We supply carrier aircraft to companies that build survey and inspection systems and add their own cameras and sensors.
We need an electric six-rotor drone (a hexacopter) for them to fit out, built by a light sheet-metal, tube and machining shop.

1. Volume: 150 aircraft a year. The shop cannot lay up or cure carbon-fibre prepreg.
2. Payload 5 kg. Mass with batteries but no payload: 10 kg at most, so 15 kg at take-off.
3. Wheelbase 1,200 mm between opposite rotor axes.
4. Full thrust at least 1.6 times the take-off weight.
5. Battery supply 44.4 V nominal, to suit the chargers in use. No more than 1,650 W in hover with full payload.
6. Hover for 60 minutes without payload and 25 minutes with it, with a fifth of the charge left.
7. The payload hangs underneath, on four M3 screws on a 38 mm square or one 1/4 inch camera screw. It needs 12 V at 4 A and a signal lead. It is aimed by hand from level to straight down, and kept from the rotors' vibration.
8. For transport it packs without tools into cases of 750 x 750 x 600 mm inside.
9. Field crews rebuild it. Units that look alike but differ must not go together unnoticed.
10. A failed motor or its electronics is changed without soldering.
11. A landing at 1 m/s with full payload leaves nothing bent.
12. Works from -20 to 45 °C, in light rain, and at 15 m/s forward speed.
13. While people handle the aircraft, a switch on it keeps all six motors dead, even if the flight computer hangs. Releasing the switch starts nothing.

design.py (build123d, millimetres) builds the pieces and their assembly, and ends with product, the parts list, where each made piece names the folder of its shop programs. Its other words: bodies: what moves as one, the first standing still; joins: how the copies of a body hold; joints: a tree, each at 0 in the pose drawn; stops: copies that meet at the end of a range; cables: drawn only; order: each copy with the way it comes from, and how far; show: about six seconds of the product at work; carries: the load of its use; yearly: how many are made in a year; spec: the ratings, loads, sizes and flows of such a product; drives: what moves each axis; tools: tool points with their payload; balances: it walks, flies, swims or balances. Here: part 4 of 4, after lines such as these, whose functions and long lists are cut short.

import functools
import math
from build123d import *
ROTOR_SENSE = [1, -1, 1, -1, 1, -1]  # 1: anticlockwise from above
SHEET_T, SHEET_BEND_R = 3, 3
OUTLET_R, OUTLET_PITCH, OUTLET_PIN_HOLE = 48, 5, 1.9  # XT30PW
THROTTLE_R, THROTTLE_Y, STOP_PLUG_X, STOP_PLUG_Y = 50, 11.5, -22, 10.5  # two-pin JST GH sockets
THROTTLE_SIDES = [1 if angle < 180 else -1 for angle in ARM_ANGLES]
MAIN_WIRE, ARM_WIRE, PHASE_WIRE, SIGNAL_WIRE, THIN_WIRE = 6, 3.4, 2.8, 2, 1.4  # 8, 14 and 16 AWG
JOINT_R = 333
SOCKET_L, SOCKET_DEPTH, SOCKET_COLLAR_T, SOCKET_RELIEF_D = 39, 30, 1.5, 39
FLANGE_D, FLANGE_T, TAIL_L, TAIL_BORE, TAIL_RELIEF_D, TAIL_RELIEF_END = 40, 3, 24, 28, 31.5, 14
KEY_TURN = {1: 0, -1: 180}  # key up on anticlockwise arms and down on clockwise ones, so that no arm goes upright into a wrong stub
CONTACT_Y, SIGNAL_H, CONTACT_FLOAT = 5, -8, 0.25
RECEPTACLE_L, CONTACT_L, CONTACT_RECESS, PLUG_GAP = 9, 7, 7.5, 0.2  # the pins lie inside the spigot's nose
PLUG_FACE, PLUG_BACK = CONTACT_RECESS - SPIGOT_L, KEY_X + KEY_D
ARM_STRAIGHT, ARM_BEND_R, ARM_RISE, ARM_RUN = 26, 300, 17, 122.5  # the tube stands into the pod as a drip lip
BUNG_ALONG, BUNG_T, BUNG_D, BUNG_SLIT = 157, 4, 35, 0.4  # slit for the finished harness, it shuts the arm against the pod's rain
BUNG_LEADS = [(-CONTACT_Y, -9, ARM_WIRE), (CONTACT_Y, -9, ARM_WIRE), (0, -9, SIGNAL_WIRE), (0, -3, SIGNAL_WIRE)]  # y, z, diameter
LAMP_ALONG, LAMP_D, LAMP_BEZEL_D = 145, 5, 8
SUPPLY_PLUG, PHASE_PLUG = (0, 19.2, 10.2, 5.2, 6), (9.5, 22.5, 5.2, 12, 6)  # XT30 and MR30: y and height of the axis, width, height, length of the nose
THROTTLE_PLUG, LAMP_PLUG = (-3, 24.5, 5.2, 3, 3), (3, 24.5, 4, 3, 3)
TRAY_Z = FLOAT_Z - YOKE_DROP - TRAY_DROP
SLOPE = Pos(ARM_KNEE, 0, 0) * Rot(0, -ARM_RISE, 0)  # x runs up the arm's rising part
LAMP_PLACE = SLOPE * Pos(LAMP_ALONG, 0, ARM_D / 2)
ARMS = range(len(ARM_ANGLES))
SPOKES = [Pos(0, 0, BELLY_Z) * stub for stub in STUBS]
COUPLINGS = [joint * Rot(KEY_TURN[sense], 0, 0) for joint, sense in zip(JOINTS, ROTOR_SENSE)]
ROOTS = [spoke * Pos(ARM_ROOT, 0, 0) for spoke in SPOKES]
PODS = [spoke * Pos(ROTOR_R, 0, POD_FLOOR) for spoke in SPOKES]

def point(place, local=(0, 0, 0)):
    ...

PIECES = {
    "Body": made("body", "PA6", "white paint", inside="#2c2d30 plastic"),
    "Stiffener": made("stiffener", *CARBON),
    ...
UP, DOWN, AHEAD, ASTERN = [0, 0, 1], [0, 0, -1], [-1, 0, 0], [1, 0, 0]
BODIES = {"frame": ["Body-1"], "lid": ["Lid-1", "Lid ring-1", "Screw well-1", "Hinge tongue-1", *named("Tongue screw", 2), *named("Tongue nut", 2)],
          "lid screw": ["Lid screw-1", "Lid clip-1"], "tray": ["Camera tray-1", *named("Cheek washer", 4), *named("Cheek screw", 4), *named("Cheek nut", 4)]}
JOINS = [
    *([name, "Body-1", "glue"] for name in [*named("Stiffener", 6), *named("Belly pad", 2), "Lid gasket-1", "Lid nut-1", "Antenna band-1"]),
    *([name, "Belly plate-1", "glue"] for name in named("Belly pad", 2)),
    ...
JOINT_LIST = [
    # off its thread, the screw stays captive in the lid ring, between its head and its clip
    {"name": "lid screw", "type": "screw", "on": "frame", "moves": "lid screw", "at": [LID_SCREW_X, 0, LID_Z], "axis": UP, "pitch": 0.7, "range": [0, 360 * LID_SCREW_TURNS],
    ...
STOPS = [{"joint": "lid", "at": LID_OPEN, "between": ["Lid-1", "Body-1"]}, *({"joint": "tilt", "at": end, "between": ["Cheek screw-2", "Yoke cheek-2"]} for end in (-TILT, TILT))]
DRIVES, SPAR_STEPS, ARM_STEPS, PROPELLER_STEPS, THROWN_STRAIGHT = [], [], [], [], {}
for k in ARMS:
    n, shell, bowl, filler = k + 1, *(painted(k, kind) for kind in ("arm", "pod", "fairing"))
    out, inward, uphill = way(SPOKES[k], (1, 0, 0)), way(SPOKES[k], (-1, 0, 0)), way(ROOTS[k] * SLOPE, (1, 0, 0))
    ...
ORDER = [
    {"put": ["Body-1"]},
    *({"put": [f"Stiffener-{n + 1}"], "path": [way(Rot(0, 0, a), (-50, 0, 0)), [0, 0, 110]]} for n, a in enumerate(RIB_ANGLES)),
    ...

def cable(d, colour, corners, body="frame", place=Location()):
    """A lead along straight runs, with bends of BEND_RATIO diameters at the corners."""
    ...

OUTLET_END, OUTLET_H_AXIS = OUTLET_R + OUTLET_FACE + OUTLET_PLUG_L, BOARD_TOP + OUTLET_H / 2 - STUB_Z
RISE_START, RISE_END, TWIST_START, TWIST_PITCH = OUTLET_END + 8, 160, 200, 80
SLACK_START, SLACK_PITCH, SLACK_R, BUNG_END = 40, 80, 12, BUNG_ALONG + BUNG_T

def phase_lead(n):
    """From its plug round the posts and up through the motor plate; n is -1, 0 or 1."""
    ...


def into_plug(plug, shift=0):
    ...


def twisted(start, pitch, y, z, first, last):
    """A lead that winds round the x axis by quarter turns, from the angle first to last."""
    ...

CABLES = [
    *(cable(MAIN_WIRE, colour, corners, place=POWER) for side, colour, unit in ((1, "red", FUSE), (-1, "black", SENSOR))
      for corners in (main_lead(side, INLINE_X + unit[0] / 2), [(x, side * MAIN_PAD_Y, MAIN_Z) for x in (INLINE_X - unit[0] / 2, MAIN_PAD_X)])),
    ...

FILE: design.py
for k in ARMS:
    spoke, body, turn, side, slope = SPOKES[k], f"arm {k + 1}", KEY_TURN[ROTOR_SENSE[k]], THROTTLE_SIDES[k], ROOTS[k] * SLOPE
    for (y, low, d), colour, z in zip(BUNG_LEADS, ("red", "black", "white"), (0, 0, SIGNAL_H)):
        if z:
            start = [(x, side * v, h) for x, v, h in ((THROTTLE_R + 3, THROTTLE_Y, OUTLET_H_AXIS), (RISE_START, 8.5, OUTLET_H_AXIS), (RISE_END, 8.5, -3))]
        else:
            start = [(OUTLET_END, math.copysign(OUTLET_PITCH / 2, y), OUTLET_H_AXIS), (RISE_START, y, OUTLET_H_AXIS), (RISE_END, y, 0)]
        CABLES.append(cable(d, colour, [*start, *twisted(TWIST_START, TWIST_PITCH, y, z, 0, turn),
                                        point(Rot(turn, 0, 0), (JOINT_R - SOCKET_DEPTH - RECEPTACLE_L, y, z))], place=spoke))
        slack = twisted(SLACK_START, SLACK_PITCH, *tuple(Vector(y, z).normalized() * SLACK_R)[:2], turn, 360)  # lets the plugs be drawn up into the pod's mouth
        plug = into_plug(THROTTLE_PLUG) if z else into_plug(SUPPLY_PLUG, math.copysign(OUTLET_PITCH / 2, y))
        CABLES.append(cable(d, colour, [*(point(COUPLINGS[k], (x, y, z)) for x in (PLUG_BACK, FLANGE_T + ARM_STRAIGHT)),
                                        *(point(slope, p) for p in (*slack, (BUNG_ALONG - 10, y, low), (BUNG_END + 9, y, low))), *(point(PODS[k], p) for p in plug)], body))
    CABLES += [cable(PHASE_WIRE, colour, phase_lead(n), body, PODS[k]) for n, colour in enumerate(("red", "yellow", "black"), -1)]
    y, low, d = BUNG_LEADS[-1]
    CABLES.append(cable(d, "grey", [point(ROOTS[k] * LAMP_PLACE, (0, 0, -6)), *(point(slope, (x, y, low)) for x in (LAMP_ALONG, BUNG_END + 3)),
                                    *(point(PODS[k], p) for p in into_plug(LAMP_PLUG))], body))

product = {
    "name": "Hexacopter",
    "yearly": 150,
    "pieces": PIECES,
    "bodies": BODIES,
    "joins": JOINS,
    "joints": JOINT_LIST,
    "stops": STOPS,
    "drives": DRIVES,
    "tools": [{"on": "Camera tray-1", "at": [0, 0, TRAY_Z + SHEET_T], "payload_kg": 5}],
    "balances": True,
    "cables": CABLES,
    "order": ORDER,
    "show": [{"move": {**{f"rotor {k + 1}": 540 for k in ARMS}, **THROWN_STRAIGHT}, "seconds": 2},
             {"move": {f"rotor {k + 1}": 3960 for k in ARMS}, "seconds": 4, "steady": True}],
    "carries": [{"on": ["Camera tray-1"], "newtons": 49}],
    "spec": {"size": [None, None, 530], "grams": 10000, "volts": 44.4, "watts": 1650,
             "loads": [{"on": "Motor plate-1", "newtons": 49, "way": UP},  # a rotor's peak thrust
                       {"on": "Camera tray-1", "newtons": 92, "way": DOWN}]},
}
